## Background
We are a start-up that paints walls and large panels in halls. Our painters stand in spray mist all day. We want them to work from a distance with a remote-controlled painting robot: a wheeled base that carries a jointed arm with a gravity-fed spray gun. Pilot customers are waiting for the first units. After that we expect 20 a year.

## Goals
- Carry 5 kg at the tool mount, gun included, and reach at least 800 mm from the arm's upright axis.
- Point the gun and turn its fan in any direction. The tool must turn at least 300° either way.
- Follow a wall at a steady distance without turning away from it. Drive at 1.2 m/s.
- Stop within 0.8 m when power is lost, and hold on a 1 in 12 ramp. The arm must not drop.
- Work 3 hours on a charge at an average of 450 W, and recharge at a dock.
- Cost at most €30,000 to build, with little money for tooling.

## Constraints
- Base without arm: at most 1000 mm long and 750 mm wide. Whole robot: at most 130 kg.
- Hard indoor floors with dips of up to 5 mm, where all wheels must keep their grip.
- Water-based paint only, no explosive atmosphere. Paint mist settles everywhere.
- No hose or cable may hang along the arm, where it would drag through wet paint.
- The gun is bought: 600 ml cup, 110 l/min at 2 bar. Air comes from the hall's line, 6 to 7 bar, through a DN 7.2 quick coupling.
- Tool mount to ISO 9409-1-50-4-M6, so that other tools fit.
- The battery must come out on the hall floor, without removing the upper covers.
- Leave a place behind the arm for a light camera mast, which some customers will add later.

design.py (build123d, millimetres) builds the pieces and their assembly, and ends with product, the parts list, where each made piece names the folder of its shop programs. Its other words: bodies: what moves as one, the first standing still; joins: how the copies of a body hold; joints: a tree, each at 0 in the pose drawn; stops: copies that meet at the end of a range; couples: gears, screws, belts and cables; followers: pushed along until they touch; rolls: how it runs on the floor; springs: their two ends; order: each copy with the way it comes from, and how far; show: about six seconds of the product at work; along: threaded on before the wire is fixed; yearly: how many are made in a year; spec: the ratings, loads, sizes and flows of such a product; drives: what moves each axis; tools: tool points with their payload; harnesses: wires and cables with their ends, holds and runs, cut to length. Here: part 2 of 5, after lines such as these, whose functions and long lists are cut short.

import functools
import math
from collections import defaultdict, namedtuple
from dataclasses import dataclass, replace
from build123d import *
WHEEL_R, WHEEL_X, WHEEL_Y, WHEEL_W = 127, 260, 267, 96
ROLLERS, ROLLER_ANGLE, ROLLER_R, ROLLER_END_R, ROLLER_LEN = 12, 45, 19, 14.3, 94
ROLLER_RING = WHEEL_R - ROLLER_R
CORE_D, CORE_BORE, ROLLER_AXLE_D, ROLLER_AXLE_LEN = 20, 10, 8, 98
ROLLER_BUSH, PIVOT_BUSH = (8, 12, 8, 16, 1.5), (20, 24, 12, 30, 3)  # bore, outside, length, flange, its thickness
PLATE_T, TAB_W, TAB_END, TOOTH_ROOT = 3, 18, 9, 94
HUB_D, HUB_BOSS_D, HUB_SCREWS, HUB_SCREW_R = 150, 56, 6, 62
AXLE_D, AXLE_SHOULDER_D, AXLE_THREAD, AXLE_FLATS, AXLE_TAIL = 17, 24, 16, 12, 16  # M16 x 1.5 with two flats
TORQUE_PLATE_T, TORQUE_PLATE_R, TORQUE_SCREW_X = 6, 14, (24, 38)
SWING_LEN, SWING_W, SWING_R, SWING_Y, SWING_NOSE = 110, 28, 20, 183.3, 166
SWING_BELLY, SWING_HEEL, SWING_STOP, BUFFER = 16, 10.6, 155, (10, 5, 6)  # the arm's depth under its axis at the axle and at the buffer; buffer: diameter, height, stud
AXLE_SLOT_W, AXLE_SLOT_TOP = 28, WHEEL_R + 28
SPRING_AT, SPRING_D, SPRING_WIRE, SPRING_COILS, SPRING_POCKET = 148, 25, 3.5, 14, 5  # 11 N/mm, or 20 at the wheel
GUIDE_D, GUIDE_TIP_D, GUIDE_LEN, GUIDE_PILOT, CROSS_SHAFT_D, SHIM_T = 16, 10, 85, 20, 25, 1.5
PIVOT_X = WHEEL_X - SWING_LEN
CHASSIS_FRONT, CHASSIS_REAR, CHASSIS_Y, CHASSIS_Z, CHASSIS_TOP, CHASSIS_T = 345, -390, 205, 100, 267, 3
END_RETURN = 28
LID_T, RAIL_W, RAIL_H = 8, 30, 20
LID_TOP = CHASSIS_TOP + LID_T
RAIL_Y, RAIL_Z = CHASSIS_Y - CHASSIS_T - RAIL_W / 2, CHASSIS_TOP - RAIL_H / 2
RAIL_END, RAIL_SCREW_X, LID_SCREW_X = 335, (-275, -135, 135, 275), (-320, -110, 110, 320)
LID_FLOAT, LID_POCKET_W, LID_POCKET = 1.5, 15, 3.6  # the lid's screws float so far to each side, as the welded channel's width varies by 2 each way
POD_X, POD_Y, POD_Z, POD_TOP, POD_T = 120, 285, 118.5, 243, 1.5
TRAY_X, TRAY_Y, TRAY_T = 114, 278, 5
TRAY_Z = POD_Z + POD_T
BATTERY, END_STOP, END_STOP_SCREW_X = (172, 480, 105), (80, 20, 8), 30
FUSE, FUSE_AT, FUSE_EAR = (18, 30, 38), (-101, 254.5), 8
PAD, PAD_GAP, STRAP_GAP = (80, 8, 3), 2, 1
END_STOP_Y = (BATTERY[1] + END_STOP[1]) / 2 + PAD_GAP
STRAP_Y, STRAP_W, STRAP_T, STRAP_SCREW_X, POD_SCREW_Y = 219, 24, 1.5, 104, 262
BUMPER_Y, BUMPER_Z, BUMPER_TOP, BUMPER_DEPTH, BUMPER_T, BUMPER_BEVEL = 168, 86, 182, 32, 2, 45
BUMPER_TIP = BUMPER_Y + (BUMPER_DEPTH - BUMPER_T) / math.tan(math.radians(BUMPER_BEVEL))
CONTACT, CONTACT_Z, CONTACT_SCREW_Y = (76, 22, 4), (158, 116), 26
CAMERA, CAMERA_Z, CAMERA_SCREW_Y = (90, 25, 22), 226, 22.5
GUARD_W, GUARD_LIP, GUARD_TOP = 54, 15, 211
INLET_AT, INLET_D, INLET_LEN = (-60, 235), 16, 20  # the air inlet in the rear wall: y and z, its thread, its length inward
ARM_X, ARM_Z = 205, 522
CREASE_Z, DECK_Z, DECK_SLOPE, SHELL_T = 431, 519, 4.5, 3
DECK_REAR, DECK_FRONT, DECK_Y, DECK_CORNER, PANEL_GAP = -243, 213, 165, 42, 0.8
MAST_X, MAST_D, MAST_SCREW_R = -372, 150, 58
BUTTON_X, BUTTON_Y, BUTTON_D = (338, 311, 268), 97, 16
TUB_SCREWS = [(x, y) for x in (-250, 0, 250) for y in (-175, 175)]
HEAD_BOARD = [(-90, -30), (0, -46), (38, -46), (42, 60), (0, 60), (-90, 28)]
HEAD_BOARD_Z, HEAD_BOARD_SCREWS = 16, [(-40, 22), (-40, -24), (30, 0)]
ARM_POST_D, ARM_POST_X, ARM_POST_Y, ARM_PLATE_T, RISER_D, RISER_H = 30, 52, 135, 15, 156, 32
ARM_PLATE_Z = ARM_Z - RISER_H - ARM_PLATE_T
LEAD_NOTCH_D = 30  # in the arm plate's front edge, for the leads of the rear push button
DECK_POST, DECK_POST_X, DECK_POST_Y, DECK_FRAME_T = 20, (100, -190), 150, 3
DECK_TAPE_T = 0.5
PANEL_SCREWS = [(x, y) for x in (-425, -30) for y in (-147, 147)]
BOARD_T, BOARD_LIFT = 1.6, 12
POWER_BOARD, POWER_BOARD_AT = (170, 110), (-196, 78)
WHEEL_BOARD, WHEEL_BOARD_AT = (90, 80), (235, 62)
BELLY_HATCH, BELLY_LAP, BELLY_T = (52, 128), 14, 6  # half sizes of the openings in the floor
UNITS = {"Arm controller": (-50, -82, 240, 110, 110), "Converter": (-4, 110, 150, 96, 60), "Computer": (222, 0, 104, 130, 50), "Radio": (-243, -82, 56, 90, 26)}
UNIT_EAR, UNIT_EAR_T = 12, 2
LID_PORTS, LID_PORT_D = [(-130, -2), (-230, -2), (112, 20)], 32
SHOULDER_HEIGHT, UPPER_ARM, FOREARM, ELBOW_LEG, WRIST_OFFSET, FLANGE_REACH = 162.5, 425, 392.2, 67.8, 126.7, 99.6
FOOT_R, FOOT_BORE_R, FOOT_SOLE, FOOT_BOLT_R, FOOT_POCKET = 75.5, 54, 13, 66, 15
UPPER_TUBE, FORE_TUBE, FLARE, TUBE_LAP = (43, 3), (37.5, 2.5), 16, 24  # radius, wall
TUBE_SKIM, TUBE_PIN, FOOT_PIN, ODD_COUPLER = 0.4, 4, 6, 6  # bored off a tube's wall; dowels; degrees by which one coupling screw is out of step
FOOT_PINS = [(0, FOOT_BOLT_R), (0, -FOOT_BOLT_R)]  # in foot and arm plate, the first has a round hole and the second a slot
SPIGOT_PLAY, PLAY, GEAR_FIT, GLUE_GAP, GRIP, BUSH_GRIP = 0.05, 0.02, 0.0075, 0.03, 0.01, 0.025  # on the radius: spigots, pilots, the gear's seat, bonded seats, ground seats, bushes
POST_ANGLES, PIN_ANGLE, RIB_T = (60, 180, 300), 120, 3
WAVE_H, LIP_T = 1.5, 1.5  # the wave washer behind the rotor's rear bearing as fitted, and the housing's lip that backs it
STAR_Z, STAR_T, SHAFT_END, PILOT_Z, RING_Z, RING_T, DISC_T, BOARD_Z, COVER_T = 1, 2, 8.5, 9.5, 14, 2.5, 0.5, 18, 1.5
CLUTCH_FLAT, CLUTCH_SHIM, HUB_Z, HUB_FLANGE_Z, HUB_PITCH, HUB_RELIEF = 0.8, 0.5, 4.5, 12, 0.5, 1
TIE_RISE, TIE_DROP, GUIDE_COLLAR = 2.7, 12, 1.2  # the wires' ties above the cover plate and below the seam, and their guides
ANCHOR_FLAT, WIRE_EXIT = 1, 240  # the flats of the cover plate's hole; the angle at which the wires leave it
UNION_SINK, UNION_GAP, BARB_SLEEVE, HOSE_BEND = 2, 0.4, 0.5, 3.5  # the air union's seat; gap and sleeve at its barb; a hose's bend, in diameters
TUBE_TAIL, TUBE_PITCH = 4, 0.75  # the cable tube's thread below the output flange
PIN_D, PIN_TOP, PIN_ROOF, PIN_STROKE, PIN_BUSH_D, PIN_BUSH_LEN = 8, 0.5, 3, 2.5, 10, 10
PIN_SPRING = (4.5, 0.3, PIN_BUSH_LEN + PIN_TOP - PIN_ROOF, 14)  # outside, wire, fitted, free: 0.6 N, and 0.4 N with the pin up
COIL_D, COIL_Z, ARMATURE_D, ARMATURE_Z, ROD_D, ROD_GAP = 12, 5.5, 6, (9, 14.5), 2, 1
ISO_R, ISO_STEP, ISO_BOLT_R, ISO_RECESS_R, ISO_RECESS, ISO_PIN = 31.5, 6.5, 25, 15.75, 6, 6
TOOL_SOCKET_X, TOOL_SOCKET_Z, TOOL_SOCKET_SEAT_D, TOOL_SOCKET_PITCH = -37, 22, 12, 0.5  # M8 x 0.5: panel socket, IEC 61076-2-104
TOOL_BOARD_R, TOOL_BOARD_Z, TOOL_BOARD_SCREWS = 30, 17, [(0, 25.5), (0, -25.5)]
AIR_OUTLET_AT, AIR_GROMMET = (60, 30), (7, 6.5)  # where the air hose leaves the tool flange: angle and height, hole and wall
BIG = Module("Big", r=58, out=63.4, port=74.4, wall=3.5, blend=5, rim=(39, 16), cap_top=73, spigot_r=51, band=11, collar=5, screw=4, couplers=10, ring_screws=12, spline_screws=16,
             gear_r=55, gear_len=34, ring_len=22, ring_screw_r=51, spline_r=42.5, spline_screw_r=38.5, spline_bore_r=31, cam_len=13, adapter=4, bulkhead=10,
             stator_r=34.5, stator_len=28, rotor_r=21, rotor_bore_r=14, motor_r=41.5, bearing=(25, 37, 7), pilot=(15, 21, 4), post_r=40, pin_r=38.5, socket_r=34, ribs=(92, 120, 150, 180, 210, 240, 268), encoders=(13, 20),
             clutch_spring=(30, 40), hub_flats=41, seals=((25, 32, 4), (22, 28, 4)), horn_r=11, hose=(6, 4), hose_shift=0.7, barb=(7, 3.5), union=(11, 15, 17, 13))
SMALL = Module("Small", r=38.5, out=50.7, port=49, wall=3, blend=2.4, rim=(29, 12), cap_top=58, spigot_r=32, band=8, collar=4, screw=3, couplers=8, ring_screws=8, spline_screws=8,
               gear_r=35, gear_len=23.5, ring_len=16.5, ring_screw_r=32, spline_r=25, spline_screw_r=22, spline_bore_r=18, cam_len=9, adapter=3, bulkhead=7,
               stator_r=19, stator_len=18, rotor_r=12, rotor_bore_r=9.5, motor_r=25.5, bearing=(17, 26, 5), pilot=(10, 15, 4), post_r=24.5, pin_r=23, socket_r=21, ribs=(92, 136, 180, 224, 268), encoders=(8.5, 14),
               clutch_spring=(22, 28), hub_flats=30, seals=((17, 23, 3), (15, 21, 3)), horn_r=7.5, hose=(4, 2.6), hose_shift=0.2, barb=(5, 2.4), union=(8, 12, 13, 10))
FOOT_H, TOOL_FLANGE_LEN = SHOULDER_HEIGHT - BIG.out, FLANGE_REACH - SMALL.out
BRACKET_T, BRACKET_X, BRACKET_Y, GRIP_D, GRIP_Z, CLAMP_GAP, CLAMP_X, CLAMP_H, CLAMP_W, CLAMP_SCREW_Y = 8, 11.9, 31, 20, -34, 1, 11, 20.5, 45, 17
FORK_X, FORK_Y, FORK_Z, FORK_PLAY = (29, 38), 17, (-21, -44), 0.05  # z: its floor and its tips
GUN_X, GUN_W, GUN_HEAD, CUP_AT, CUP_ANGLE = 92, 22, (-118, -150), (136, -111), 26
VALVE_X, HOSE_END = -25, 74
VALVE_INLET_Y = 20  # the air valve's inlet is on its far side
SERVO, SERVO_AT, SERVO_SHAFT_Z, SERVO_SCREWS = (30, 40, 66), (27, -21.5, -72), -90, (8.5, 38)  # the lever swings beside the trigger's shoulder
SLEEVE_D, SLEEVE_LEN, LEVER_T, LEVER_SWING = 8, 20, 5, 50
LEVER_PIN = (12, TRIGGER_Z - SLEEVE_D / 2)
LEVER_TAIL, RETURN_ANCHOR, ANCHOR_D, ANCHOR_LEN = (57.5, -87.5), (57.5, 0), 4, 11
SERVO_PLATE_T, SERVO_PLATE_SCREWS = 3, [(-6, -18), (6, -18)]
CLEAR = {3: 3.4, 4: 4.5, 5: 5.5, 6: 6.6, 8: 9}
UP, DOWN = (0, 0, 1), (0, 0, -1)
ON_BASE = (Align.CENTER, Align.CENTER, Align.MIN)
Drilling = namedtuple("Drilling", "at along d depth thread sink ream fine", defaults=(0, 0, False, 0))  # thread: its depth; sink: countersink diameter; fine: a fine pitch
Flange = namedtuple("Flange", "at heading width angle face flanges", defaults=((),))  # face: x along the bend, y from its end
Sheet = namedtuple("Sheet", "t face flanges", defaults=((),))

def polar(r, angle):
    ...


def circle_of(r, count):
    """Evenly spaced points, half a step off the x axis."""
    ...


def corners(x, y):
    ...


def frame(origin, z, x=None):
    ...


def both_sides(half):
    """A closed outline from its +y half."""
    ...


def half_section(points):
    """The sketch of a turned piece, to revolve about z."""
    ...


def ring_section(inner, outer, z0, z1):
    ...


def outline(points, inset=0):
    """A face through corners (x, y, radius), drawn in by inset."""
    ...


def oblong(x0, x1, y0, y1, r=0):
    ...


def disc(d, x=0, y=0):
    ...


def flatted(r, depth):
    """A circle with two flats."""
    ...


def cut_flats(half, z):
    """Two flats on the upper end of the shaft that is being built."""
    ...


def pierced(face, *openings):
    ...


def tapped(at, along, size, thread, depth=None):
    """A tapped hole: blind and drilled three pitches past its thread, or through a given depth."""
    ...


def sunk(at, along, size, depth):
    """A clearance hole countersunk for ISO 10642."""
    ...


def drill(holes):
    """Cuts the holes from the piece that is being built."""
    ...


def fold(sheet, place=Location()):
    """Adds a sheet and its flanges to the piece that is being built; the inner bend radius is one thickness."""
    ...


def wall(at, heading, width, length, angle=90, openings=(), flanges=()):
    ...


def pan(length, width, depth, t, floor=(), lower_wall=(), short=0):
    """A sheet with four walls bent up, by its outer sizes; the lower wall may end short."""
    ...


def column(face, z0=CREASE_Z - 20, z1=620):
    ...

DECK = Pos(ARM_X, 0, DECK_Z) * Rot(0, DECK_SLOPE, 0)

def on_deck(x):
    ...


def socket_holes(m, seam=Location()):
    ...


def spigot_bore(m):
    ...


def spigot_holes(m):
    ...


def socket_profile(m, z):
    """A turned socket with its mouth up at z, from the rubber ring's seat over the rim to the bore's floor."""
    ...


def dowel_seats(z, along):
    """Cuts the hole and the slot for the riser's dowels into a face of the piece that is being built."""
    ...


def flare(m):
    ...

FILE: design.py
FORE_TUBE_LEN = FOREARM - ELBOW_LEG - FLARE - SMALL.port - flare(SMALL)


def link_tube_plan(tube, length):
    """Faced to length, with a bored seat and a dowel hole at each end."""
    r, bore, depth = tube[0], tube[0] - tube[1], TUBE_LAP + 1
    seat = bore + TUBE_SKIM
    profile = [(seat, 0, 0.4), (r, 0), (r, length), (seat, length, 0.4), (seat, length - depth), (bore, length - depth), (bore, depth), (seat, depth)]
    return profile, [Drilling((-r, 0, z), (1, 0, 0), TUBE_PIN, tube[1], ream=True) for z in (TUBE_LAP / 2, length - TUBE_LAP / 2)]


def make_link_tube(tube, length):
    profile, holes = link_tube_plan(tube, length)
    with BuildPart() as link:
        revolve(half_section(profile), Axis.Z)
        drill(holes)
    return link.part


def tool_flange_profile():
    m, floor = SMALL, 14
    return [(0, ISO_RECESS), (ISO_RECESS_R, ISO_RECESS), (ISO_RECESS_R, 0, 0.5), (ISO_R, 0, 0.5), (ISO_R, ISO_STEP), (m.port_r, ISO_STEP, 1.5), (m.port_r, TOOL_FLANGE_LEN - m.band),
            *socket_profile(m, TOOL_FLANGE_LEN), (m.spigot_r - 1, TOOL_FLANGE_LEN - m.band - 0.5), (m.spigot_r - 1, TOOL_BOARD_Z), (22, TOOL_BOARD_Z), (22, floor), (0, floor)]


def air_outlet():
    (angle, z), (d, t) = AIR_OUTLET_AT, AIR_GROMMET
    return Drilling((*polar(SMALL.port_r, angle), z), (*polar(-1, angle), 0), d, t + 0.5)


def tool_flange_holes():
    face = [*(tapped((x, y, 0), UP, 6, 8, 10) for x, y in circle_of(ISO_BOLT_R, 4)), Drilling((ISO_BOLT_R, 0, 0), UP, ISO_PIN, 7, ream=True)]  # ISO 9409-1-50-4-M6
    board = [tapped((x, y, TOOL_BOARD_Z), DOWN, 3, 6) for x, y in TOOL_BOARD_SCREWS]
    return [*face, *board, air_outlet(), *socket_holes(SMALL, Pos(0, 0, TOOL_FLANGE_LEN)), Drilling((TOOL_SOCKET_X, 0, TOOL_SOCKET_Z), (1, 0, 0), 8, 7, 7, fine=TOOL_SOCKET_PITCH)]


def make_tool_flange():
    with BuildPart() as flange:
        revolve(half_section(tool_flange_profile()), Axis.Z)
        extrude(frame((TOOL_SOCKET_X, 0, TOOL_SOCKET_Z), (-1, 0, 0)) * disc(TOOL_SOCKET_SEAT_D), 2, mode=Mode.SUBTRACT)
        drill(tool_flange_holes())
    return flange.part


# ---------------------------------------------------------------- arm: inside a joint
def output_flange_profile(m):
    """z = 0 on the seam: the spigot below, the collar and the pilot for the gear's rigid ring above, and in the pilot a lip seal's seat. Flange sealant shuts its face."""
    bore, seal, pilot, top = m.pilot[0] / 2, m.seals[1][1] / 2, m.spline_bore_r - PLAY, m.collar + 3
    return [(bore, 0, 0.5), (spigot_bore(m), 0), (spigot_bore(m), -m.band), (m.spigot_r - SPIGOT_PLAY, -m.band, 0.5), (m.spigot_r - SPIGOT_PLAY, 0), (m.gear_r - 1, 0), (m.gear_r - 1, m.collar, 0.5), (pilot, m.collar), (pilot, top, 0.5),
            (seal, top, 0.4), (seal, m.seal_floor), (bore, m.seal_floor, 0.2)]


def output_flange_holes(m):
    return [*(Drilling((x, y, m.collar), DOWN, CLEAR[m.screw], m.collar) for x, y in circle_of(m.spline_screw_r, m.spline_screws)), *spigot_holes(m)]


def make_output_flange(m):
    with BuildPart() as flange:
        revolve(half_section(output_flange_profile(m)), Axis.Z)
        drill(output_flange_holes(m))
    return flange.part


def cable_tube_profile(m):
    """Turns with the output, shields the wires from the rotor and carries the output's magnet ring. A nut holds it in the flange, and it floats in the pilot bearing."""
    r, start, low, high, end = m.pilot[0] / 2, -m.out - TUBE_TAIL, m.seal_floor - m.out, m.top + PILOT_Z - 0.5, m.top + RING_Z + RING_T
    return [(r - 1, start), (r - PLAY, start, 0.5), (r - PLAY, low), (r + 0.5, low), (r + 0.5, high), (r - PLAY, high), (r - PLAY, end, 0.3), (r - 1, end, 0.3)]


def make_cable_tube(m):
    with BuildPart() as tube:
        revolve(half_section(cable_tube_profile(m)), Axis.Z)
    return tube.part


def cam_z(m):
    return m.gear_z - m.gear_len + 4


def rotor_shaft_profile(m, stock=0):
    """From below: the output seal's track, wave generator, the motor seal's track and front bearing, rotor, collar, rear bearing, brake clutch and the thread for the encoder hub."""
    stub, journal, seat, bore = m.stub_r + stock, m.bearing[0] / 2 + GRIP / 2 + stock, m.rotor_bore_r - GLUE_GAP, m.pilot[0] / 2 + 1.25
    nose, tip, collar, end = m.seals[1][0] / 2 + stock, m.seal_floor + 0.7 - m.out, m.stator_top - 3, m.top + SHAFT_END
    return [(bore, tip), (nose, tip, 0.6), (nose, cam_z(m) - 0.5), (stub + 1.5 * GRIP, cam_z(m) + 0.5), (stub + 1.5 * GRIP, cam_z(m) + m.cam_len), (journal, cam_z(m) + m.cam_len), (journal, m.seat_z), (seat, m.seat_z),
            (seat, collar), (seat + 1.5, collar), (seat + 1.5, collar + 2), (seat, collar + 2), (seat, m.rear_z), (journal, m.rear_z), (journal, m.top), (m.stub_r, m.top), (m.stub_r, end, 0.4), (bore, end)]


def make_rotor_shaft(m):
    with BuildPart() as shaft:
        revolve(half_section(rotor_shaft_profile(m)), Axis.Z)
        cut_flats(m.stub_r - CLUTCH_FLAT, m.top)
    return shaft.part


def motor_seal_z(m):
    return m.seat_z - m.bearing[2] - 1 - m.seals[0][2]


def make_lip_seal(size):
    """Without a garter spring; the lip points up, at the grease."""
    r, outer, width = size[0] / 2, size[1] / 2 + BUSH_GRIP, size[2]
    with BuildPart() as seal:
        revolve(half_section([(r + 0.6, 0), (outer, 0, 0.3), (outer, width, 0.3), (outer - 1, width), (outer - 1, 1), (r + 1.3, 1), (r + 0.8, width - 0.3), (r, width - 0.5), (r, width - 0.9)]), Axis.Z)
    return seal.part


def adapter_profile(m, stock=0):
    seat, floor, rim = m.bearing[1] / 2 - GRIP / 2, m.seat_z - m.bearing[2], m.gear_r - GEAR_FIT + stock
    bore, seal, ledge = m.bearing[0] / 2 + 1, m.seals[0][1] / 2, motor_seal_z(m)
    return [(bore, ledge - 1), (seat + 3, ledge - 1, 0.5), (seat + 3, m.gear_z), (rim, m.gear_z, 0.3 + stock), (rim, m.seat_z, 0.3 + stock), (seat, m.seat_z, 0.3), (seat, floor), (seal, floor, 0.4), (seal, ledge), (bore, ledge)]


def adapter_holes(m):
    return [Drilling((x, y, m.seat_z), DOWN, CLEAR[m.screw], m.adapter) for x, y in circle_of(m.ring_screw_r, m.ring_screws)]


def make_adapter(m):
    """Lies between housing and gear, and holds the rotor's front bearing and the seal that keeps the gear's grease from the motor."""
    with BuildPart() as adapter:
        revolve(half_section(adapter_profile(m)), Axis.Z)
        drill(adapter_holes(m))
    return adapter.part


def encoder_hub_profile(m):
    """The clutch's nut, M24 x 0.5 or M16 x 0.5: it is screwed down until it stops on the shaft's end, and its flange bears on the spring. Its last three corners are the thread's relief."""
    seat, magnet, relief = m.pilot[1] / 2 - GRIP / 2, m.encoders[0], SHAFT_END - HUB_RELIEF
    ring, rim = magnet + 1.5, m.hub_flats / 2 + 1
    return [(m.stub_r, HUB_Z), (m.stub_r + 2.5, HUB_Z, 0.5), (m.stub_r + 2.5, HUB_FLANGE_Z), (rim, HUB_FLANGE_Z), (rim, RING_Z), (ring - PLAY, RING_Z), (ring - PLAY, RING_Z + DISC_T),
            (ring - 1, RING_Z + DISC_T), (ring - 1, RING_Z - 0.5), (seat, RING_Z - 0.5, 0.3), (seat, PILOT_Z), (seat - 0.7, PILOT_Z), (seat - 0.7, SHAFT_END), (m.stub_r + 0.2, SHAFT_END), (m.stub_r + 0.2, relief), (m.stub_r, relief)]


def make_encoder_hub(m):
    with BuildPart() as hub:
        revolve(half_section(encoder_hub_profile(m)), Axis.Z)
        cut_flats(m.hub_flats / 2, HUB_FLANGE_Z)  # for a spanner
    return hub.part


def brake_star_sheet(m):
    """Six arms that pass the solenoid's rod, and strike the raised pin by 2 mm. The star slips between its washers until the arm has stopped."""
    tip, root, half = m.pin_r - ROD_D / 2 - ROD_GAP, m.clutch_spring[1] / 2, m.screw / 2
    arm = [(tip, -half, 0.5), (tip, half, 0.5), (*polar(root, 30), 3)]
    return Sheet(STAR_T, pierced(outline([(*tuple(Vector(x, y).rotate(Axis.Z, 30 + 60 * k))[:2], r) for k in range(6) for x, y, r in arm]), disc(2 * m.stub_r + 0.25)))


def make_brake_star(m):
    with BuildPart() as star:
        fold(brake_star_sheet(m))
    return star.part


def clutch_washer_sheet(m, upper=False):
    """The upper one is as wide as the spring that stands on it."""
    return Sheet(STAR_Z, pierced(disc(m.clutch_spring[1] if upper else 2 * m.clutch_r), flatted(m.stub_r + 0.1, CLUTCH_FLAT)))


def make_clutch_washer(m, upper=False):
    with BuildPart() as washer:
        fold(clutch_washer_sheet(m, upper))
    return washer.part


def make_wave_washer(m):
    """Holds the rotor on its front bearing's shoulder against the wave generator's thrust."""
    return make_ring(m.bearing[1] / 2 - 2.5, m.bearing[1] / 2 - 0.2, m.lip_z - WAVE_H, m.lip_z)


def make_clutch_spring(m):
    shaft, bore = m.clutch_spring
    return make_ring(shaft / 2, bore / 2 - 0.5, 2 * STAR_Z + STAR_T, HUB_FLANGE_Z - CLUTCH_SHIM)


def make_clutch_shim(m):
    shaft, bore = m.clutch_spring
    return make_ring(shaft / 2, bore / 2 + 1, HUB_FLANGE_Z - CLUTCH_SHIM, HUB_FLANGE_Z)


def brake_pin_plan(stock=0):
    """Drawn held down, as under power. Its spring lies inside it, and the air follows through the bush's butt joint."""
    foot = 0.3 - PIN_BUSH_LEN
    return rod_profile(PIN_D - 0.04 + stock, foot, PIN_TOP), [Drilling((0, 0, foot), UP, PIN_SPRING[0] + 0.5, PIN_TOP - PIN_ROOF - foot)]


def make_brake_pin():
    profile, holes = brake_pin_plan()
    with BuildPart() as pin:
        revolve(half_section(profile), Axis.Z)
        drill(holes)
    return pin.part


def make_spring(outer, wire, length):
    with BuildPart() as spring:
        revolve(ring_section(outer / 2 - wire, outer / 2, 0, length), Axis.Z)  # the coils' envelope
    return spring.part


def joint_board_face(m):
    board = disc(2 * m.board_r) & oblong(-m.r, m.board_flat, -m.r, m.r)
    return pierced(board.faces()[0], disc(m.pilot[0] - 2), *(disc(3.2, *polar(m.post_r, angle)) for angle in POST_ANGLES))


def joint_sockets(m):
    """The bus toward the port, the bus through the hollow shaft, the motor, and on large boards the wrists' fused outlet."""
    return {"J1": (m.socket_r, m.socket_r / 3, 90), "J2": (*polar(m.socket_r + 3, WIRE_EXIT), WIRE_EXIT + (-90 if m is BIG else 90)), "J3": (m.socket_r, -m.socket_r / 3, 90), "J4": (*polar(m.socket_r + 12.5, WIRE_EXIT), WIRE_EXIT + 90)}


def tool_board_face():
    return pierced((disc(2 * TOOL_BOARD_R) & oblong(-22, 40, -40, 40)).faces()[0], *(disc(3.2, x, y) for x, y in TOOL_BOARD_SCREWS))


def make_board(face):
    with BuildPart() as board:
        extrude(face, BOARD_T, dir=UP)
    return board.part


def cover_plate_sheet(m):
    """Keeps the wires off the board."""
    plate = outline([(*polar(m.post_r + 10, angle), 5) for angle in POST_ANGLES])
    return Sheet(COVER_T, pierced(plate, Rot(0, 0, WIRE_EXIT) * flatted(m.anchor_r, ANCHOR_FLAT), *(disc(CLEAR[3], *polar(m.post_r, angle)) for angle in POST_ANGLES)))


def make_cover_plate(m):
    with BuildPart() as plate:
        fold(cover_plate_sheet(m))
    return plate.part


def tie_horn(r, tie, within):
    """Adds a horn along z to the piece that is being built: what lies within a face of a round pin, with a groove for the tie."""
    pin = half_section([(0, 0), (r, 0), (r, tie - 1.4), (r - 0.4, tie - 1.4), (r - 0.4, tie + 1.4), (r, tie + 1.4), (r, tie + 2.4), (0, tie + 2.4)])
    add(Solid.revolve(pin, 360, Axis.Z) & column(within, 0, 2 * tie))


def union_port(m):
    """The mouth of an air union's push-in port, from the middle of the cover plate: z points out of it."""
    return frame((m.union[2], 0, m.air_z), (1, 0, 0), UP)


def make_wire_anchor(m):
    """Keyed in the cover plate by two flats: it holds the wires and the air union's body on the housing's side of the joint. Its funnel keeps the wires off the board's edge."""
    (body, _, reach, _), r, wall, lip, low, plug = m.union, m.horn_r, GUIDE_COLLAR, m.pilot[0] / 2 - 1.1, 1 - COVER_T - BOARD_LIFT, -COVER_T - 1
    toward_port = Rot(0, 0, 180 - WIRE_EXIT)
    with BuildPart() as anchor:
        extrude(disc(2 * m.anchor_r + 4), wall)
        extrude(flatted(m.anchor_r - 0.1, ANCHOR_FLAT), plug, dir=UP)
        chamfer(anchor.faces().sort_by(Axis.Z)[0].edges(), 0.3)
        tie_horn(r + 1.5, TIE_RISE, oblong(-2 * r, 0.7 - r, -2 * r, 2 * r))  # its trough is shallower than the thinnest bundle
        extrude(disc(2 * r), 20, both=True, mode=Mode.SUBTRACT)
        revolve(half_section([(lip, low, 0.3), (lip + 1.3, low), (r + 1, low + 7), (r + 1, plug), (r, plug), (r, low + 7.3), (lip, low + 1)]), Axis.Z)
        add(column((disc(2 * r + 1) & oblong(-body / 5, 2 * r, -2 * r, 2 * r)).faces()[0], -UNION_SINK - wall, wall))
        add(column(toward_port * oblong(r - 1, r + 2, -body / 2 - 1, body / 2 + 1), 0, m.air_z))
        add(column(disc(body + 0.2), -UNION_SINK, m.air_z), mode=Mode.SUBTRACT)
        add(column(disc(m.hose[0] + 2 * BARB_SLEEVE + 1.2), m.barb_z, 0), mode=Mode.SUBTRACT)
        extrude(toward_port * union_port(m) * disc(body - 0.6), -reach, mode=Mode.SUBTRACT)
    return anchor.part


def make_wire_bush(m):
    """Bonded in the cable tube's tail: it holds the air hose in its bore and the wires in its slot, on the output's side of the joint. The tube's nut passes over it."""
    tube, slot = m.pilot[0], m.wire_slot / 2
    with BuildPart() as bush:
        extrude(disc(tube - 1), GUIDE_COLLAR)
        extrude(disc(tube - 2.1), -6)
        tie_horn((tube - 1) / 2, TIE_DROP - TUBE_TAIL, oblong(-tube, -slot, 0, tube))
        chamfer(bush.faces().sort_by(Axis.Z)[0].edges(), 0.6)
        extrude([disc(m.hose[0], 0, -m.hose_shift), oblong(-slot, slot, 0, tube)], 20, both=True, mode=Mode.SUBTRACT)
    return bush.part


def union_race(m, r):
    """The journal of an air union at radius r."""
    z = 1 - UNION_SINK
    return [(r, -UNION_SINK), (r, z), (r + 0.6, z + 0.6), (r, z + 1.2), (r, m.air_z - m.barb[1] / 2 - 0.5)]


def make_air_union(m):
    """The body of a rotary union, which stands with the joint's housing."""
    (body, length, reach, depth), port, bore = m.union, union_port(m), m.barb[1] / 2
    seat = [*union_race(m, m.hose[0] / 2 + 0.03), (bore, m.air_z - bore - 0.3), (bore, m.air_z + bore + 0.5), (0, m.air_z + bore + 0.5)]
    with BuildPart() as union:
        revolve(half_section([*seat, (0, length - UNION_SINK), (body / 2, length - UNION_SINK, 0.3), (body / 2, -UNION_SINK, 0.3)]), Axis.Z)
        extrude(port * disc(body - 0.8), bore + 0.2 - reach)
        revolve(half_section([(0, -UNION_SINK), *seat]), Axis.Z, mode=Mode.SUBTRACT)
        extrude(port * disc(m.hose[1]), -reach, mode=Mode.SUBTRACT)
        extrude(port * disc(m.hose[0]), -depth, mode=Mode.SUBTRACT)
    return union.part


def make_air_spindle(m, outlet):
    """The union's spindle turns with its hose and the joint's output. Its barb takes the hose of the size outlet."""
    r, bore, root = outlet.hose[0] / 2 + BARB_SLEEVE, outlet.barb[1] / 2, -UNION_SINK - UNION_GAP
    journal = union_race(m, m.hose[0] / 2)
    with BuildPart() as spindle:  # its barb, the hose's end and the locking sleeve are drawn as one
        revolve(half_section([(bore, m.barb_z), (r, m.barb_z, 0.4), (r, root), (m.hose[0] / 2, root), *journal[1:], (bore, journal[-1][1])]), Axis.Z)
    return spindle.part


def race(m, r):
    """The vee of the crossed roller bearing at radius r, upward."""
    middle = m.gear_z - m.ring_len / 2  # rollers and teeth aren't drawn
    return [(r, middle - 3), (r + 3, middle), (r, middle + 3)]


def make_flexspline(m):
    """The gear's fixed part: the bearing's outer ring and the hat-shaped flexible spline."""
    cup, low, inner = m.spline_bore_r - 0.3, m.gear_z - m.ring_len, m.spline_r + 0.1
    with BuildPart() as fixed:
        revolve(half_section([(cup - 0.5, cam_z(m)), (cup, cam_z(m)), (cup, m.gear_z - 1.5), (inner, m.gear_z - 1.5), *race(m, inner)[::-1], (inner, low), (m.gear_r - GEAR_FIT, low, 0.3), (m.gear_r - GEAR_FIT, m.gear_z, 0.3), (cup - 0.5, m.gear_z)]), Axis.Z)
        drill([Drilling((x, y, low), UP, CLEAR[m.screw], m.ring_len) for x, y in circle_of(m.ring_screw_r, m.ring_screws)])
    return fixed.part


def rigid_ring_holes(m):
    return [tapped((x, y, m.gear_z - m.gear_len), UP, m.screw, 9) for x, y in circle_of(m.spline_screw_r, m.spline_screws)]


def make_rigid_ring(m):
    """The gear's output: the rigid spline and the bearing's inner ring."""
    low, high = m.gear_z - m.gear_len, m.gear_z - 2
    with BuildPart() as output:
        revolve(half_section([(m.spline_bore_r, low, 0.3), (m.spline_r, low), *race(m, m.spline_r), (m.spline_r, high), (m.spline_bore_r, high)]), Axis.Z)
        drill(rigid_ring_holes(m))
    return output.part


def make_wave_generator(m):
    low, r = cam_z(m), m.spline_bore_r - 0.9
    with BuildPart() as cam:
        revolve(half_section([(m.stub_r, low), (r, low, 0.5), (r, low + m.cam_len * 0.7, 0.5), (m.stub_r + 4, low + m.cam_len * 0.7), (m.stub_r + 4, low + m.cam_len), (m.stub_r, low + m.cam_len)]), Axis.Z)
    return cam.part


def make_stator(m):
    with BuildPart() as stator:
        revolve(half_section([(m.rotor_r + 0.5, m.seat_z + 2, 2), (m.stator_r, m.seat_z + 2, 1), (m.stator_r, m.stator_top, 0.5), (m.rotor_r + 0.5, m.stator_top, 2)]), Axis.Z)
    return stator.part


def make_ring(inner_r, outer_r, z0, z1):
    """Bought rings, washers and sleeves; a spring washer as its fitted envelope."""
    with BuildPart() as ring:
        revolve(ring_section(inner_r, outer_r, z0, z1), Axis.Z)
    return ring.part


def make_bearing_ring(size, outer):
    bore, outside, width = size
    r = bore / 2 + 0.16 * (outside - bore) + 0.03 * outer
    track = [(r, 0), (r, width / 2 - 0.6), (r + 0.6, width / 2), (r, width / 2 + 0.6), (r, width)]
    with BuildPart() as ring:
        revolve(half_section([*track, *([(outside / 2, width, 0.3), (outside / 2, 0, 0.3)] if outer else [(bore / 2, width, 0.2), (bore / 2, 0, 0.2)])]), Axis.Z)
    return ring.part


def make_brake_coil():
    rod, bore, back = ROD_D / 2 + 0.05, ARMATURE_D / 2 + 0.1, ARMATURE_Z[1] + PIN_STROKE
    with BuildPart() as coil:
        revolve(half_section([(rod, COIL_Z), (COIL_D / 2, COIL_Z, 0.3), (COIL_D / 2, BOARD_Z), (1, BOARD_Z), (1, back), (bore, back), (bore, ARMATURE_Z[0]), (rod, ARMATURE_Z[0])]), Axis.Z)
    return coil.part


def make_brake_plunger():
    """Its rod only bears on the pin's flat top, so the two needn't be in line."""
    low, high = ARMATURE_Z
    with BuildPart() as plunger:
        revolve(half_section([(0, PIN_TOP), (ROD_D / 2, PIN_TOP, 0.2), (ROD_D / 2, low), (ARMATURE_D / 2, low), (ARMATURE_D / 2, high), (0, high)]), Axis.Z)
    return plunger.part


# ---------------------------------------------------------------- wheels and suspension
def wheel_plate_sheet(hand):
    """A saw-toothed disc; each tooth has a tab bent square to its roller. z = 0 is the inner face."""
    slant = math.radians(ROLLER_ANGLE)
    inner, tangent = WHEEL_W / 2 - PLATE_T, PLATE_T * math.tan(slant / 2)
    bend = (ROLLER_AXLE_LEN / 2 - inner * math.cos(slant)) / math.sin(slant) - tangent
    hole = (inner - ROLLER_AXLE_LEN / 2 * math.cos(slant)) / math.sin(slant) - tangent
    tooth = [(bend - 1.5, ROLLER_RING + TAB_W / 2), (bend, ROLLER_RING + TAB_W / 2), (bend, ROLLER_RING - TAB_W / 2), (bend - 3, ROLLER_RING - TAB_W / 2), (bend - 3, TOOTH_ROOT)]
    turns = [-hand * k * 360 / ROLLERS for k in range(ROLLERS)]
    turned = lambda x, y, turn: tuple(Vector(hand * x, y).rotate(Axis.Z, turn))[:2]
    face = pierced(outline([turned(x, y, turn) for turn in turns for x, y in tooth]), disc(HUB_BOSS_D + 0.3), *(disc(CLEAR[5], x, y) for x, y in circle_of(HUB_SCREW_R, HUB_SCREWS)))
    tab = pierced(outline([(-TAB_W / 2, 0), (TAB_W / 2, 0), (TAB_W / 2, hole + TAB_END, 8), (-TAB_W / 2, hole + TAB_END, 8)]), disc(CLEAR[5], 0, hole))
    return Sheet(PLATE_T, face, [Flange(turned(bend, ROLLER_RING, turn), turn + 90 - 90 * hand, TAB_W, -ROLLER_ANGLE, tab) for turn in turns])


def make_wheel_plate(hand):
    with BuildPart() as plate:
        fold(wheel_plate_sheet(hand))
    return plate.part


def make_roller():
    half = ROLLER_LEN / 2
    with BuildPart() as roller:
        with BuildSketch(Plane.XZ):
            with BuildLine():
                ThreePointArc((ROLLER_END_R, -half), (ROLLER_R, 0), (ROLLER_END_R, half))
                Polyline((ROLLER_END_R, half), (CORE_D / 2, half), (CORE_D / 2, -half), (ROLLER_END_R, -half))
            make_face()
        revolve(axis=Axis.Z)
    return roller.part


def roller_core_profile():
    half, seat = ROLLER_LEN / 2, ROLLER_BUSH[1] / 2
    floor = half - ROLLER_BUSH[2] - 1
    return [(seat, -half, 0.3), (CORE_D / 2, -half), (CORE_D / 2, half), (seat, half, 0.3), (seat, floor), (CORE_BORE / 2, floor), (CORE_BORE / 2, -floor), (seat, -floor)]


def make_roller_core():
    with BuildPart() as core:
        revolve(half_section(roller_core_profile()), Axis.Z)
    return core.part


def rod_profile(d, z0, z1):
    return [(0, z0), (d / 2, z0, 0.3), (d / 2, z1, 0.3), (0, z1)]

def end_holes(z0, z1, size, thread):
    return [tapped((0, 0, z0), UP, size, thread), tapped((0, 0, z1), DOWN, size, thread)]


def roller_axle_plan():
    ends = (-ROLLER_AXLE_LEN / 2, ROLLER_AXLE_LEN / 2)
    return rod_profile(ROLLER_AXLE_D - 0.05, *ends), end_holes(*ends, 5, 10)


def make_roller_axle():
    profile, holes = roller_axle_plan()
    with BuildPart() as axle:
        revolve(half_section(profile), Axis.Z)
        drill(holes)
    return axle.part


def hub_holes():
    return [tapped((x, y, side * (WHEEL_W / 2 - PLATE_T)), (0, 0, -side), 5, 9) for x, y in circle_of(HUB_SCREW_R, HUB_SCREWS) for side in (1, -1)]


def make_hub_shell():
    face, boss, bore = WHEEL_W / 2 - PLATE_T, WHEEL_W / 2 + 2, AXLE_SHOULDER_D / 2 + 0.03
    half = [(HUB_D / 2, face, 2), (HUB_BOSS_D / 2, face), (HUB_BOSS_D / 2, boss, 1), (bore, boss), (bore, 28.1), (68.5, 28.1)]
    with BuildPart() as shell:
        revolve(half_section(half + [(r, -z, *rest) for r, z, *rest in reversed(half)]), Axis.Z)
        drill(hub_holes())
    return shell.part


AXLE_SHOULDER = SWING_Y + SWING_W / 2 - WHEEL_Y
AXLE_END, AXLE_NECK = AXLE_SHOULDER - SWING_W - AXLE_TAIL, AXLE_SHOULDER - SWING_W + 1


def make_hub_axle():
    """With the stator, the gears and the spring brake; the leads leave through its end."""
    r, nose, cap = AXLE_SHOULDER_D / 2, WHEEL_W / 2 + 2.2, AXLE_SHOULDER_D / 2 + 1.5
    with BuildPart() as axle:
        revolve(half_section([(0, AXLE_NECK), (AXLE_D / 2, AXLE_NECK, 0.4), (AXLE_D / 2, AXLE_SHOULDER), (r, AXLE_SHOULDER), (r, -28), (68, -28), (68, 28), (r, 28), (r, nose), (cap, nose), (cap, nose + 3, 1), (0, nose + 3)]), Axis.Z)
        add(column(flatted(AXLE_THREAD / 2, (AXLE_THREAD - AXLE_FLATS) / 2), AXLE_END, AXLE_NECK))
    return axle.part


def torque_plate_sheet():
    """Lies under the axle's nut, and leads the motor's torque from the two flats into the swing arm."""
    face = oblong(-16, TORQUE_SCREW_X[-1] + 10, -TORQUE_PLATE_R, TORQUE_PLATE_R, 8)
    return Sheet(TORQUE_PLATE_T, pierced(face, flatted(AXLE_THREAD / 2 + 0.1, (AXLE_THREAD - AXLE_FLATS) / 2), *(disc(CLEAR[6], x) for x in TORQUE_SCREW_X)))


def make_torque_plate():
    with BuildPart() as plate:
        fold(torque_plate_sheet())
    return plate.part


def swing_arm_face():
    """Its underside rises toward the nose, to clear the floor as the wheel drops."""
    under = [(-SWING_R, -SWING_R, SWING_R - 1), (SWING_LEN / 2, -SWING_R, 50), (SWING_LEN + 15, -SWING_BELLY, 20), (SWING_STOP - 10, -SWING_HEEL, 10), (SWING_NOSE, -SWING_HEEL, 2)]
    return pierced(outline([*under, (SWING_NOSE, SWING_R, 2), (-SWING_R, SWING_R, SWING_R - 1)]), oblong(28, SWING_LEN - 24, -10, 10, 8))


def swing_arm_bores():
    return [Drilling((x, 0, SWING_W / 2), DOWN, d, SWING_W, sink=d + 1, ream=True) for x, d in ((0, PIVOT_BUSH[1]), (SWING_LEN, AXLE_D))]


def swing_arm_holes():
    """For the torque plate, on either side, and for the buffer that stops on the floor."""
    return [*(tapped((SWING_LEN + x, 0, SWING_W / 2), DOWN, 6, SWING_W, SWING_W) for x in TORQUE_SCREW_X), tapped((SWING_STOP, -SWING_HEEL, 0), (0, 1, 0), 4, BUFFER[2] + 2)]


def make_swing_arm():
    with BuildPart() as arm:
        extrude(swing_arm_face(), SWING_W / 2, both=True)
        drill([*swing_arm_bores(), *swing_arm_holes(), Drilling((SPRING_AT, SWING_R, 0), (0, -1, 0), SPRING_D + 1, SPRING_POCKET)])
    return arm.part


def make_buffer():
    d, height, stud = BUFFER
    with BuildPart() as buffer:
        revolve(half_section([(0, -stud), (2, -stud, 0.4), (2, 0), (d / 2, 0), (d / 2, height), (0, height)]), Axis.Z)
    return buffer.part


def cross_shaft_plan():
    end, shoulder, pin = CHASSIS_Y - CHASSIS_T - SHIM_T, SWING_Y - SWING_W / 2 - PIVOT_BUSH[4], PIVOT_BUSH[0] / 2 - 0.025
    half = [(CROSS_SHAFT_D / 2, shoulder), (pin, shoulder), (pin, end, 0.8), (0, end)]
    return [(r, -z, *rest) for r, z, *rest in reversed(half)] + half, end_holes(-end, end, 8, 20)


def make_cross_shaft():
    profile, holes = cross_shaft_plan()
    with BuildPart() as shaft:
        revolve(half_section(profile), Axis.Z)
        drill(holes)
    return shaft.part


def spring_guide_plan():
    return [(0, -GUIDE_LEN), (GUIDE_TIP_D / 2, -GUIDE_LEN, 0.3), (GUIDE_D / 2, -GUIDE_PILOT), (GUIDE_D / 2, 0, 0.3), (0, 0)], [tapped((0, 0, 0), DOWN, 6, 18)]


def make_spring_guide():
    """Centres the spring, and is the bump stop; it tapers, as the spring's foot swings 3 mm inward."""
    profile, holes = spring_guide_plan()
    with BuildPart() as guide:
        revolve(half_section(profile), Axis.Z)
        drill(holes)
    return guide.part


# ---------------------------------------------------------------- chassis
def board_screws(size):
    return corners(size[0] / 2 - 5, size[1] / 2 - 5)


def board_face(size, screws):
    return pierced(oblong(-size[0] / 2, size[0] / 2, -size[1] / 2, size[1] / 2, 2), *(disc(3.2, x, y) for x, y in screws))


def head_board_face(side):
    """About the lamp's middle."""
    return pierced(outline([(side * x, y, 3) for x, y in HEAD_BOARD]), *(disc(3.2, side * x, y) for x, y in HEAD_BOARD_SCREWS))


def channel_sheet():
    t, middle = CHASSIS_T, (CHASSIS_FRONT + CHASSIS_REAR) / 2
    half, foot = CHASSIS_Y - 2 * t, CHASSIS_Z + 2 * t
    openings = [oblong(-TRAY_X - 2, TRAY_X + 2, TRAY_Z, POD_TOP - 5, 2), *(disc(CLEAR[5], x, RAIL_Z) for x in RAIL_SCREW_X)]
    for end in (1, -1):
        openings += [disc(8.2, end * PIVOT_X, WHEEL_R), Pos(end * WHEEL_X, 0) * oblong(-AXLE_SLOT_W / 2, AXLE_SLOT_W / 2, 0, AXLE_SLOT_TOP, 12)]  # the axle's slot runs through the bend
    sides = [wall((middle, side * half), 90 * side, CHASSIS_FRONT - CHASSIS_REAR - 2 * END_RETURN, CHASSIS_TOP - foot, openings=[Pos(-side * middle, -foot) * o for o in openings]) for side in (1, -1)]
    x, y = BELLY_HATCH
    hatches = [Pos(end * WHEEL_BOARD_AT[0], 0) * oblong(-x, x, -y, y, 8) for end in (1, -1)]
    return Sheet(t, pierced(oblong(CHASSIS_REAR + t, CHASSIS_FRONT - t, -half, half), *hatches), sides)


def channel_holes():
    return [tapped((end * WHEEL_BOARD_AT[0] + x, y, CHASSIS_T), DOWN, 3, CHASSIS_T, CHASSIS_T) for end in (1, -1) for x, y in belly_screws()]


def make_channel():
    with BuildPart() as channel:
        fold(channel_sheet())
        drill(channel_holes())
    return channel.part


def belly_screws():
    return [(side * (BELLY_HATCH[0] + BELLY_LAP / 2), k * (BELLY_HATCH[1] - 10)) for side in (1, -1) for k in (-1, 0, 1)]


def belly_plate_sheet():
    """Carries two wheel boards, and drops out of the floor with them."""
    x, y = (half + BELLY_LAP for half in BELLY_HATCH)
    return Sheet(BELLY_T, oblong(-x, x, -y, y, 10))


def belly_plate_holes():
    boards = [tapped((x, side * WHEEL_BOARD_AT[1] + y, 0), UP, 3, BELLY_T, BELLY_T) for side in (1, -1) for x, y in board_screws(WHEEL_BOARD)]
    return [*boards, *(sunk((x, y, 0), UP, 3, BELLY_T) for x, y in belly_screws())]


def make_belly_plate():
    with BuildPart() as plate:
        fold(belly_plate_sheet())
        drill(belly_plate_holes())
    return plate.part


def end_wall_sheet(front):
    half, middle = CHASSIS_Y - 2 * CHASSIS_T, (CHASSIS_Z + CHASSIS_TOP) / 2
    face = oblong(-half, half, CHASSIS_Z, CHASSIS_TOP)
    if front:
        face = pierced(face, oblong(-40, 40, CHASSIS_Z + 6, BUMPER_TOP - 10, 5), oblong(-9, 9, CAMERA_Z - 6, CAMERA_Z + 6, 3), *(disc(CLEAR[3], side * CAMERA_SCREW_Y, CAMERA_Z) for side in (1, -1)))
    else:
        face = pierced(face, disc(INLET_D + 0.5, *INLET_AT))
    return Sheet(CHASSIS_T, face, [wall((side * half, middle), 90 - 90 * side, CHASSIS_TOP - CHASSIS_Z, END_RETURN - 2 * CHASSIS_T) for side in (1, -1)])


def make_end_wall(front):
    with BuildPart() as end:
        fold(end_wall_sheet(front))
    return end.part


def bumper_sheet():
    middle = (BUMPER_Z + BUMPER_TOP) / 2
    holes = [disc(d, x, z - middle) for z in CONTACT_Z for d, x in ((CLEAR[3], -CONTACT_SCREW_Y), (12, 0), (CLEAR[3], CONTACT_SCREW_Y))]
    t, bevel = BUMPER_T, math.radians(BUMPER_BEVEL)
    x, y, leg = BUMPER_Y - 2 * t * math.tan(bevel / 2), BUMPER_TOP - middle - 2 * t, BUMPER_DEPTH - 2 * t
    cheek = (BUMPER_DEPTH - t * (2 - math.cos(bevel))) / math.sin(bevel)
    half = [(x - 0.5, 0), (BUMPER_Y + 3 * t / math.tan(bevel), t), (BUMPER_TIP, leg - t), (BUMPER_TIP, leg)]
    deck = outline(half + [(-u, v) for u, v in reversed(half)])  # top and bottom reach over the bevelled ends
    walls = [*(wall((side * x, 0), 90 - 90 * side, 2 * y - 1, cheek, BUMPER_BEVEL) for side in (1, -1)), *(Flange((0, side * y), 90 * side, 2 * x - 1, 90, deck) for side in (1, -1))]
    return Sheet(t, pierced(oblong(-x, x, -y, y), *holes), walls)


def make_bumper():
    with BuildPart() as bumper:
        fold(bumper_sheet())
    return bumper.part


def camera_guard_sheet():
    """A ledge under the camera that reaches as far forward as the bumper."""
    t, reach = BUMPER_T, BUMPER_DEPTH - 2 * BUMPER_T
    return Sheet(t, oblong(0, reach, -GUARD_W / 2, GUARD_W / 2), [wall((reach, 0), 0, GUARD_W, GUARD_LIP - 2 * t, -90)])


def make_camera_guard():
    with BuildPart() as guard:
        fold(camera_guard_sheet())
    return guard.part


def pod_sheet():
    return pan(2 * POD_X, POD_TOP - POD_Z, POD_Y - CHASSIS_Y, POD_T, lower_wall=[disc(CLEAR[4], side * STRAP_SCREW_X, POD_Y - POD_SCREW_Y - 2 * POD_T) for side in (1, -1)], short=6)  # clears the tray's weld


def make_pod():
    with BuildPart() as pod:
        fold(pod_sheet())
    return pod.part


def tray_sheet():
    return Sheet(TRAY_T, pierced(oblong(-TRAY_X, TRAY_X, -TRAY_Y, TRAY_Y, 4), *(oblong(-62, 62, y - 68, y + 68, 15) for y in (-160, 0, 160))))


def fuse_screws():
    return [(FUSE_AT[0], FUSE_AT[1] + side * (FUSE[1] + FUSE_EAR) / 2) for side in (1, -1)]


def tray_holes():
    spots = {4: corners(STRAP_SCREW_X, STRAP_Y) + corners(STRAP_SCREW_X, POD_SCREW_Y) + corners(END_STOP_SCREW_X, END_STOP_Y), 3: fuse_screws()}
    return [tapped((x, y, TRAY_T), DOWN, size, TRAY_T, TRAY_T) for size in spots for x, y in spots[size]]


def make_battery_tray():
    with BuildPart() as tray:
        fold(tray_sheet())
        drill(tray_holes())
    return tray.part


def battery_stop_holes():
    return [Drilling((side * END_STOP_SCREW_X, 0, END_STOP[2]), DOWN, CLEAR[4], END_STOP[2]) for side in (1, -1)]


def make_battery_stop():
    with BuildPart() as stop:
        Box(*END_STOP, align=ON_BASE)
        drill(battery_stop_holes())
    return stop.part


def strap_sheet():
    t, half = STRAP_T, BATTERY[0] / 2 + 0.5 - STRAP_T
    leg, toe = BATTERY[2] + STRAP_GAP - 3 * t, STRAP_SCREW_X - half - 3 * t
    foot = wall((0, leg), 90, STRAP_W, toe + 8, openings=[disc(CLEAR[4], 0, toe)])
    return Sheet(t, oblong(-half, half, -STRAP_W / 2, STRAP_W / 2), [wall((side * half, 0), 90 - 90 * side, STRAP_W, leg, -90, flanges=[foot]) for side in (1, -1)])


def make_battery_strap():
    with BuildPart() as strap:
        fold(strap_sheet())
    return strap.part


def battery_pad_sheet():
    return Sheet(PAD[2], oblong(-PAD[0] / 2, PAD[0] / 2, -PAD[1] / 2, PAD[1] / 2, 2))


def make_battery_pad():
    """Squeezed between end stop and battery."""
    with BuildPart() as pad:
        fold(battery_pad_sheet())
    return pad.part


def rail_holes():
    guides = [sunk((end * (PIVOT_X + SPRING_AT), SWING_Y - RAIL_Y, RAIL_H / 2), DOWN, 6, RAIL_H) for end in (1, -1)]
    return [*guides, *(tapped((x, RAIL_W / 2, 0), (0, -1, 0), 5, 11) for x in RAIL_SCREW_X), *(tapped((x, 0, RAIL_H / 2), DOWN, 6, 14) for x in LID_SCREW_X)]


def make_top_rail():
    with BuildPart() as rail:
        Box(2 * RAIL_END, RAIL_W, RAIL_H)
        drill(rail_holes())
    return rail.part


# ---------------------------------------------------------------- body frame
DECK_FRAME = DECK * Pos(0, 0, -SHELL_T - 0.1 - DECK_TAPE_T - DECK_FRAME_T)


def deck_post_top(x, y=0):
    return (DECK_FRAME * Pos(on_deck(x), y)).position


def unit_screws(name):
    x, y, length, width, _ = UNITS[name]
    return [(x + dx, y + dy) for dx, dy in corners((length + UNIT_EAR) / 2, width / 2 - 10)]


def lid_slots(width):
    """Across the rails, at each of the lid's screws."""
    r = width / 2
    return [Pos(x, side * RAIL_Y) * oblong(-r, r, -r - LID_FLOAT, r + LID_FLOAT, r) for x in LID_SCREW_X for side in (1, -1)]


def lid_sheet():
    holes = [*lid_slots(CLEAR[6]), *(disc(LID_PORT_D, x, y) for x, y in LID_PORTS), *(disc(CLEAR[8], ARM_X + x, y) for x, y in corners(ARM_POST_X, ARM_POST_Y))]
    return Sheet(LID_T, pierced(oblong(CHASSIS_REAR, CHASSIS_FRONT, -CHASSIS_Y, CHASSIS_Y, 2 * CHASSIS_T), *holes))


def lid_holes():
    through = lambda x, y, size: tapped((x, y, LID_T), DOWN, size, LID_T, LID_T)
    return [*(Drilling((deck_post_top(x).X, side * DECK_POST_Y, LID_T), DOWN, CLEAR[6], LID_T) for x in DECK_POST_X for side in (1, -1)),
            *(through(x, y, 5) for x, y in TUB_SCREWS), *(through(x, y, 4) for name in UNITS for x, y in unit_screws(name)),
            *(through(POWER_BOARD_AT[0] + x, POWER_BOARD_AT[1] + y, 3) for x, y in power_board_screws())]


def power_board_screws():
    return [*board_screws(POWER_BOARD), (0, POWER_BOARD[1] / 2 - 5), (0, 5 - POWER_BOARD[1] / 2)]


def make_lid():
    with BuildPart() as lid:
        fold(lid_sheet())
        add([column(pocket, LID_T - LID_POCKET, LID_T) for pocket in lid_slots(LID_POCKET_W)], mode=Mode.SUBTRACT)  # the heads lie under the tub
        drill(lid_holes())
    return lid.part


def arm_post_plan():
    return rod_profile(ARM_POST_D, 0, ARM_PLATE_Z - LID_TOP), end_holes(0, ARM_PLATE_Z - LID_TOP, 8, 20)


def make_arm_post():
    profile, holes = arm_post_plan()
    with BuildPart() as post:
        revolve(half_section(profile), Axis.Z)
        drill(holes)
    return post.part


def arm_plate_sheet():
    x, y = ARM_POST_X + ARM_POST_D / 2, ARM_POST_Y + ARM_POST_D / 2
    return Sheet(ARM_PLATE_T, pierced(outline(both_sides([(84, 30, 20), (x, 70, 20), (x, y, 14), (-x, y, 14), (-x, 70, 20), (-84, 30, 20)])), disc(80), disc(LEAD_NOTCH_D, x, BUTTON_Y)))


def arm_plate_holes():
    return [*(tapped((x, y, ARM_PLATE_T), DOWN, 8, ARM_PLATE_T, ARM_PLATE_T) for x, y in circle_of(FOOT_BOLT_R, 4)), *(Drilling((x, y, ARM_PLATE_T), DOWN, CLEAR[8], ARM_PLATE_T) for x, y in corners(ARM_POST_X, ARM_POST_Y))]


def make_arm_plate():
    with BuildPart() as plate:
        fold(arm_plate_sheet())
        dowel_seats(ARM_PLATE_T, DOWN)
        drill(arm_plate_holes())
    return plate.part


def riser_profile():
    """Its spigots lead it into the arm plate below and the foot above, and two dowels at each face locate it, one in a hole and one in a slot."""
    return [(36, -3), (39.7, -3, 0.5), (39.7, 0), (RISER_D / 2, 0, 0.5), (RISER_D / 2, RISER_H, 1), (FOOT_BORE_R - 0.2, RISER_H), (FOOT_BORE_R - 0.2, RISER_H + 3, 0.5), (FOOT_BORE_R - 3, RISER_H + 3), (FOOT_BORE_R - 3, 4), (36, 4)]


def riser_holes():
    return [*(Drilling((x, y, RISER_H), DOWN, CLEAR[8], RISER_H) for x, y in circle_of(FOOT_BOLT_R, 4)), *(Drilling((x, y, RISER_H), DOWN, FOOT_PIN - 0.02, RISER_H, ream=True) for x, y in FOOT_PINS)]


def make_riser():
    with BuildPart() as riser:
        revolve(half_section(riser_profile()), Axis.Z)
        drill(riser_holes())
    return riser.part


def deck_post_holes(x):
    return [tapped((0, 0, 0), UP, 6, 15), tapped((0, 0, deck_post_top(x).Z - LID_TOP), -DECK.z_axis.direction, 4, 12)]


def make_deck_post(x):
    height = deck_post_top(x).Z - LID_TOP
    with BuildPart() as post:
        Box(DECK_POST, DECK_POST, height + 5, align=ON_BASE)
        split(bisect_by=Plane(Pos(0, 0, height) * Rot(0, DECK_SLOPE, 0)), keep=Keep.BOTTOM)
        drill(deck_post_holes(x))
    return post.part


def deck_frame_sheet():
    """Bonded under the shell: the ledge of the deck panel and the seat of the mast."""
    rear, mast = on_deck(DECK_REAR), on_deck(MAST_X)
    return Sheet(DECK_FRAME_T, pierced(outline(both_sides([(rear + 35, 130, 25), (4, 130, 5), (4, 176, 5), (rear - 22, 176, 25), (mast + 70, 92, 25), (mast - 55, 66, 20)])), disc(70, mast)))


def deck_frame_holes():
    screws = [*PANEL_SCREWS, *((on_deck(MAST_X) + x, y) for x, y in circle_of(MAST_SCREW_R, 4))]
    return [*(tapped((x, y, DECK_FRAME_T), DOWN, 3, DECK_FRAME_T, DECK_FRAME_T) for x, y in screws), *(sunk((on_deck(x), side * DECK_POST_Y, DECK_FRAME_T), DOWN, 4, DECK_FRAME_T) for x in DECK_POST_X for side in (1, -1))]


def make_deck_frame():
    with BuildPart() as ledge:
        fold(deck_frame_sheet())
        drill(deck_frame_holes())
    return ledge.part


def deck_tape_sheet():
    """Double-sided acrylic foam tape, which lets the shell grow on the frame with warmth. Its liner stays on under deck panel and mast cover."""
    return Sheet(DECK_TAPE_T, pierced(deck_frame_sheet().face, *(disc((hole.sink or hole.d) + 1, *hole.at[:2]) for hole in deck_frame_holes())))


def make_deck_tape():
    with BuildPart() as tape:
        fold(deck_tape_sheet())
    return tape.part


# ---------------------------------------------------------------- tool
def beside(y):
    """A plane beside the gun: x forward, y up; it faces -y."""
    return frame((0, y, 0), (0, -1, 0), (1, 0, 0))


GRIP_BORE = Drilling((BRACKET_X, 0, GRIP_Z), (-1, 0, 0), GRIP_D, 2 * BRACKET_X)
CUP = frame((CUP_AT[0], 0, CUP_AT[1]), (math.cos(math.radians(CUP_ANGLE)), 0, math.sin(math.radians(CUP_ANGLE))), (0, 1, 0))
HOSE = Pos(VALVE_X, 0, GRIP_Z) * Rot(0, 192, 0)
VALVE_INLET = frame((VALVE_X, VALVE_INLET_Y, GRIP_Z), (0, 1, 0), (1, 0, 0))


def bracket_holes():
    flange = [*(Drilling((x, y, 0), DOWN, CLEAR[6], BRACKET_T) for x, y in circle_of(ISO_BOLT_R, 4)), Drilling((ISO_BOLT_R, 0, 0), DOWN, ISO_PIN - 0.02, BRACKET_T, ream=True)]  # ISO 9409-1-50-4-M6
    return [*flange, *(tapped((0, side * CLAMP_SCREW_Y, GRIP_Z + CLAMP_GAP / 2), UP, 5, 11) for side in (1, -1)), *(tapped((x, -BRACKET_Y, z), (0, 1, 0), 4, 9) for x, z in SERVO_PLATE_SCREWS)]


def bracket_face():
    return outline(both_sides([(FORK_X[1] + 1, FORK_Y + 2, 3), (18, ISO_R, 25), (-ISO_R, ISO_R, 25)]))


def fork_slot():
    return oblong(FORK_X[0] - 8, FORK_X[1] + 14, -GUN_W / 2 - FORK_PLAY, GUN_W / 2 + FORK_PLAY, 6.5)


def make_gun_bracket():
    """The seat fills the length between the gun's heel and its swivel nut, and a fork takes the handle's flanks: the gun fits one way only."""
    with BuildPart() as bracket:
        extrude(disc(2 * (ISO_RECESS_R - PLAY)), ISO_RECESS - 2)
        extrude(bracket_face(), -BRACKET_T)
        extrude(oblong(-BRACKET_X, BRACKET_X, -BRACKET_Y, BRACKET_Y, 1), GRIP_Z + CLAMP_GAP / 2)
        extrude(oblong(*FORK_X, -FORK_Y, FORK_Y, 1), FORK_Z[1])
        add(column(fork_slot(), *FORK_Z), mode=Mode.SUBTRACT)
        drill([GRIP_BORE, *bracket_holes()])
    return bracket.part


def gun_clamp_holes():
    return [Drilling((0, side * CLAMP_SCREW_Y, GRIP_Z - CLAMP_H), UP, CLEAR[5], CLAMP_H) for side in (1, -1)]


def make_gun_clamp():
    with BuildPart() as clamp:
        extrude(Pos(0, 0, GRIP_Z - CLAMP_H) * oblong(-CLAMP_X, CLAMP_X, -CLAMP_W / 2, CLAMP_W / 2), CLAMP_H - CLAMP_GAP / 2)
        drill([GRIP_BORE, *gun_clamp_holes()])
    return clamp.part


def servo_screws():
    return [(SERVO_AT[0] + x, SERVO_AT[2] + z) for x, z in corners(*SERVO_SCREWS)]


def servo_plate_sheet():
    (x, _, z), (w, _, h), (ax, az) = SERVO_AT, SERVO, RETURN_ANCHOR
    face = outline([(-14, -11, 3), (ax - 12, -11, 4), (ax - 6, az + 5, 3), (ax + 5, az + 5, 4), (ax + 5, az - 6, 3), (48, az - 16, 6), (48, -118, 4), (2, -118, 4), (-14, -72, 8)])
    return Sheet(SERVO_PLATE_T, pierced(face, oblong(x - w / 2 - 0.4, x + w / 2 + 0.4, z - h / 2 - 0.4, z + h / 2 + 0.4, 2), *(disc(CLEAR[4], *at) for at in SERVO_PLATE_SCREWS)))


def servo_plate_holes():
    return [tapped((x, z, SERVO_PLATE_T), DOWN, 3, SERVO_PLATE_T, SERVO_PLATE_T) for x, z in [*servo_screws(), RETURN_ANCHOR]]


def make_servo_plate():
    with BuildPart() as plate:
        fold(servo_plate_sheet())
        drill(servo_plate_holes())
    return plate.part


def lever_sheet():
    """A bell crank: one arm pulls the trigger, and the return spring pulls the other."""
    hub, points = Vector(SERVO_AT[0], SERVO_SHAFT_Z), []
    arms = [(Vector(tip), (Vector(tip) - hub).normalized(), half) for tip, half in ((LEVER_PIN, 6.5), (LEVER_TAIL, 4.5))]
    inside = (arms[0][1] + arms[1][1]).normalized()
    for (tip, along, half), side in zip(arms, (1, -1)):
        across = Vector(-along.Y, along.X)
        points += [(tip + (along - across) * half, half - 0.5), (tip + (along + across) * half, half - 0.5), (hub + inside * side * 10, 9)]
    return Sheet(LEVER_T, pierced(outline([(p.X, p.Y, r) for p, r in points]), Pos(hub) * flatted(4.08, 1)))


def lever_holes():
    return [tapped((*at, LEVER_T), DOWN, size, LEVER_T, LEVER_T) for at, size in ((LEVER_PIN, 4), (LEVER_TAIL, 3))]


def make_trigger_lever():
    with BuildPart() as lever:
        fold(lever_sheet())
        drill(lever_holes())
    return lever.part


def make_spring_anchor():
    """A post with an M3 stud, and a groove for the spring's hook."""
    r, middle = ANCHOR_D / 2, ANCHOR_LEN / 2
    with BuildPart() as anchor:
        revolve(half_section([(0, -3), (1.5, -3, 0.3), (1.5, 0), (r, 0), (r, middle - 1), (1.2, middle), (r, middle + 1), (r, ANCHOR_LEN), (0, ANCHOR_LEN)]), Axis.Z)
        extrude(Pos(0, 0, ANCHOR_LEN) * hexagon(2), -2, mode=Mode.SUBTRACT)
    return anchor.part
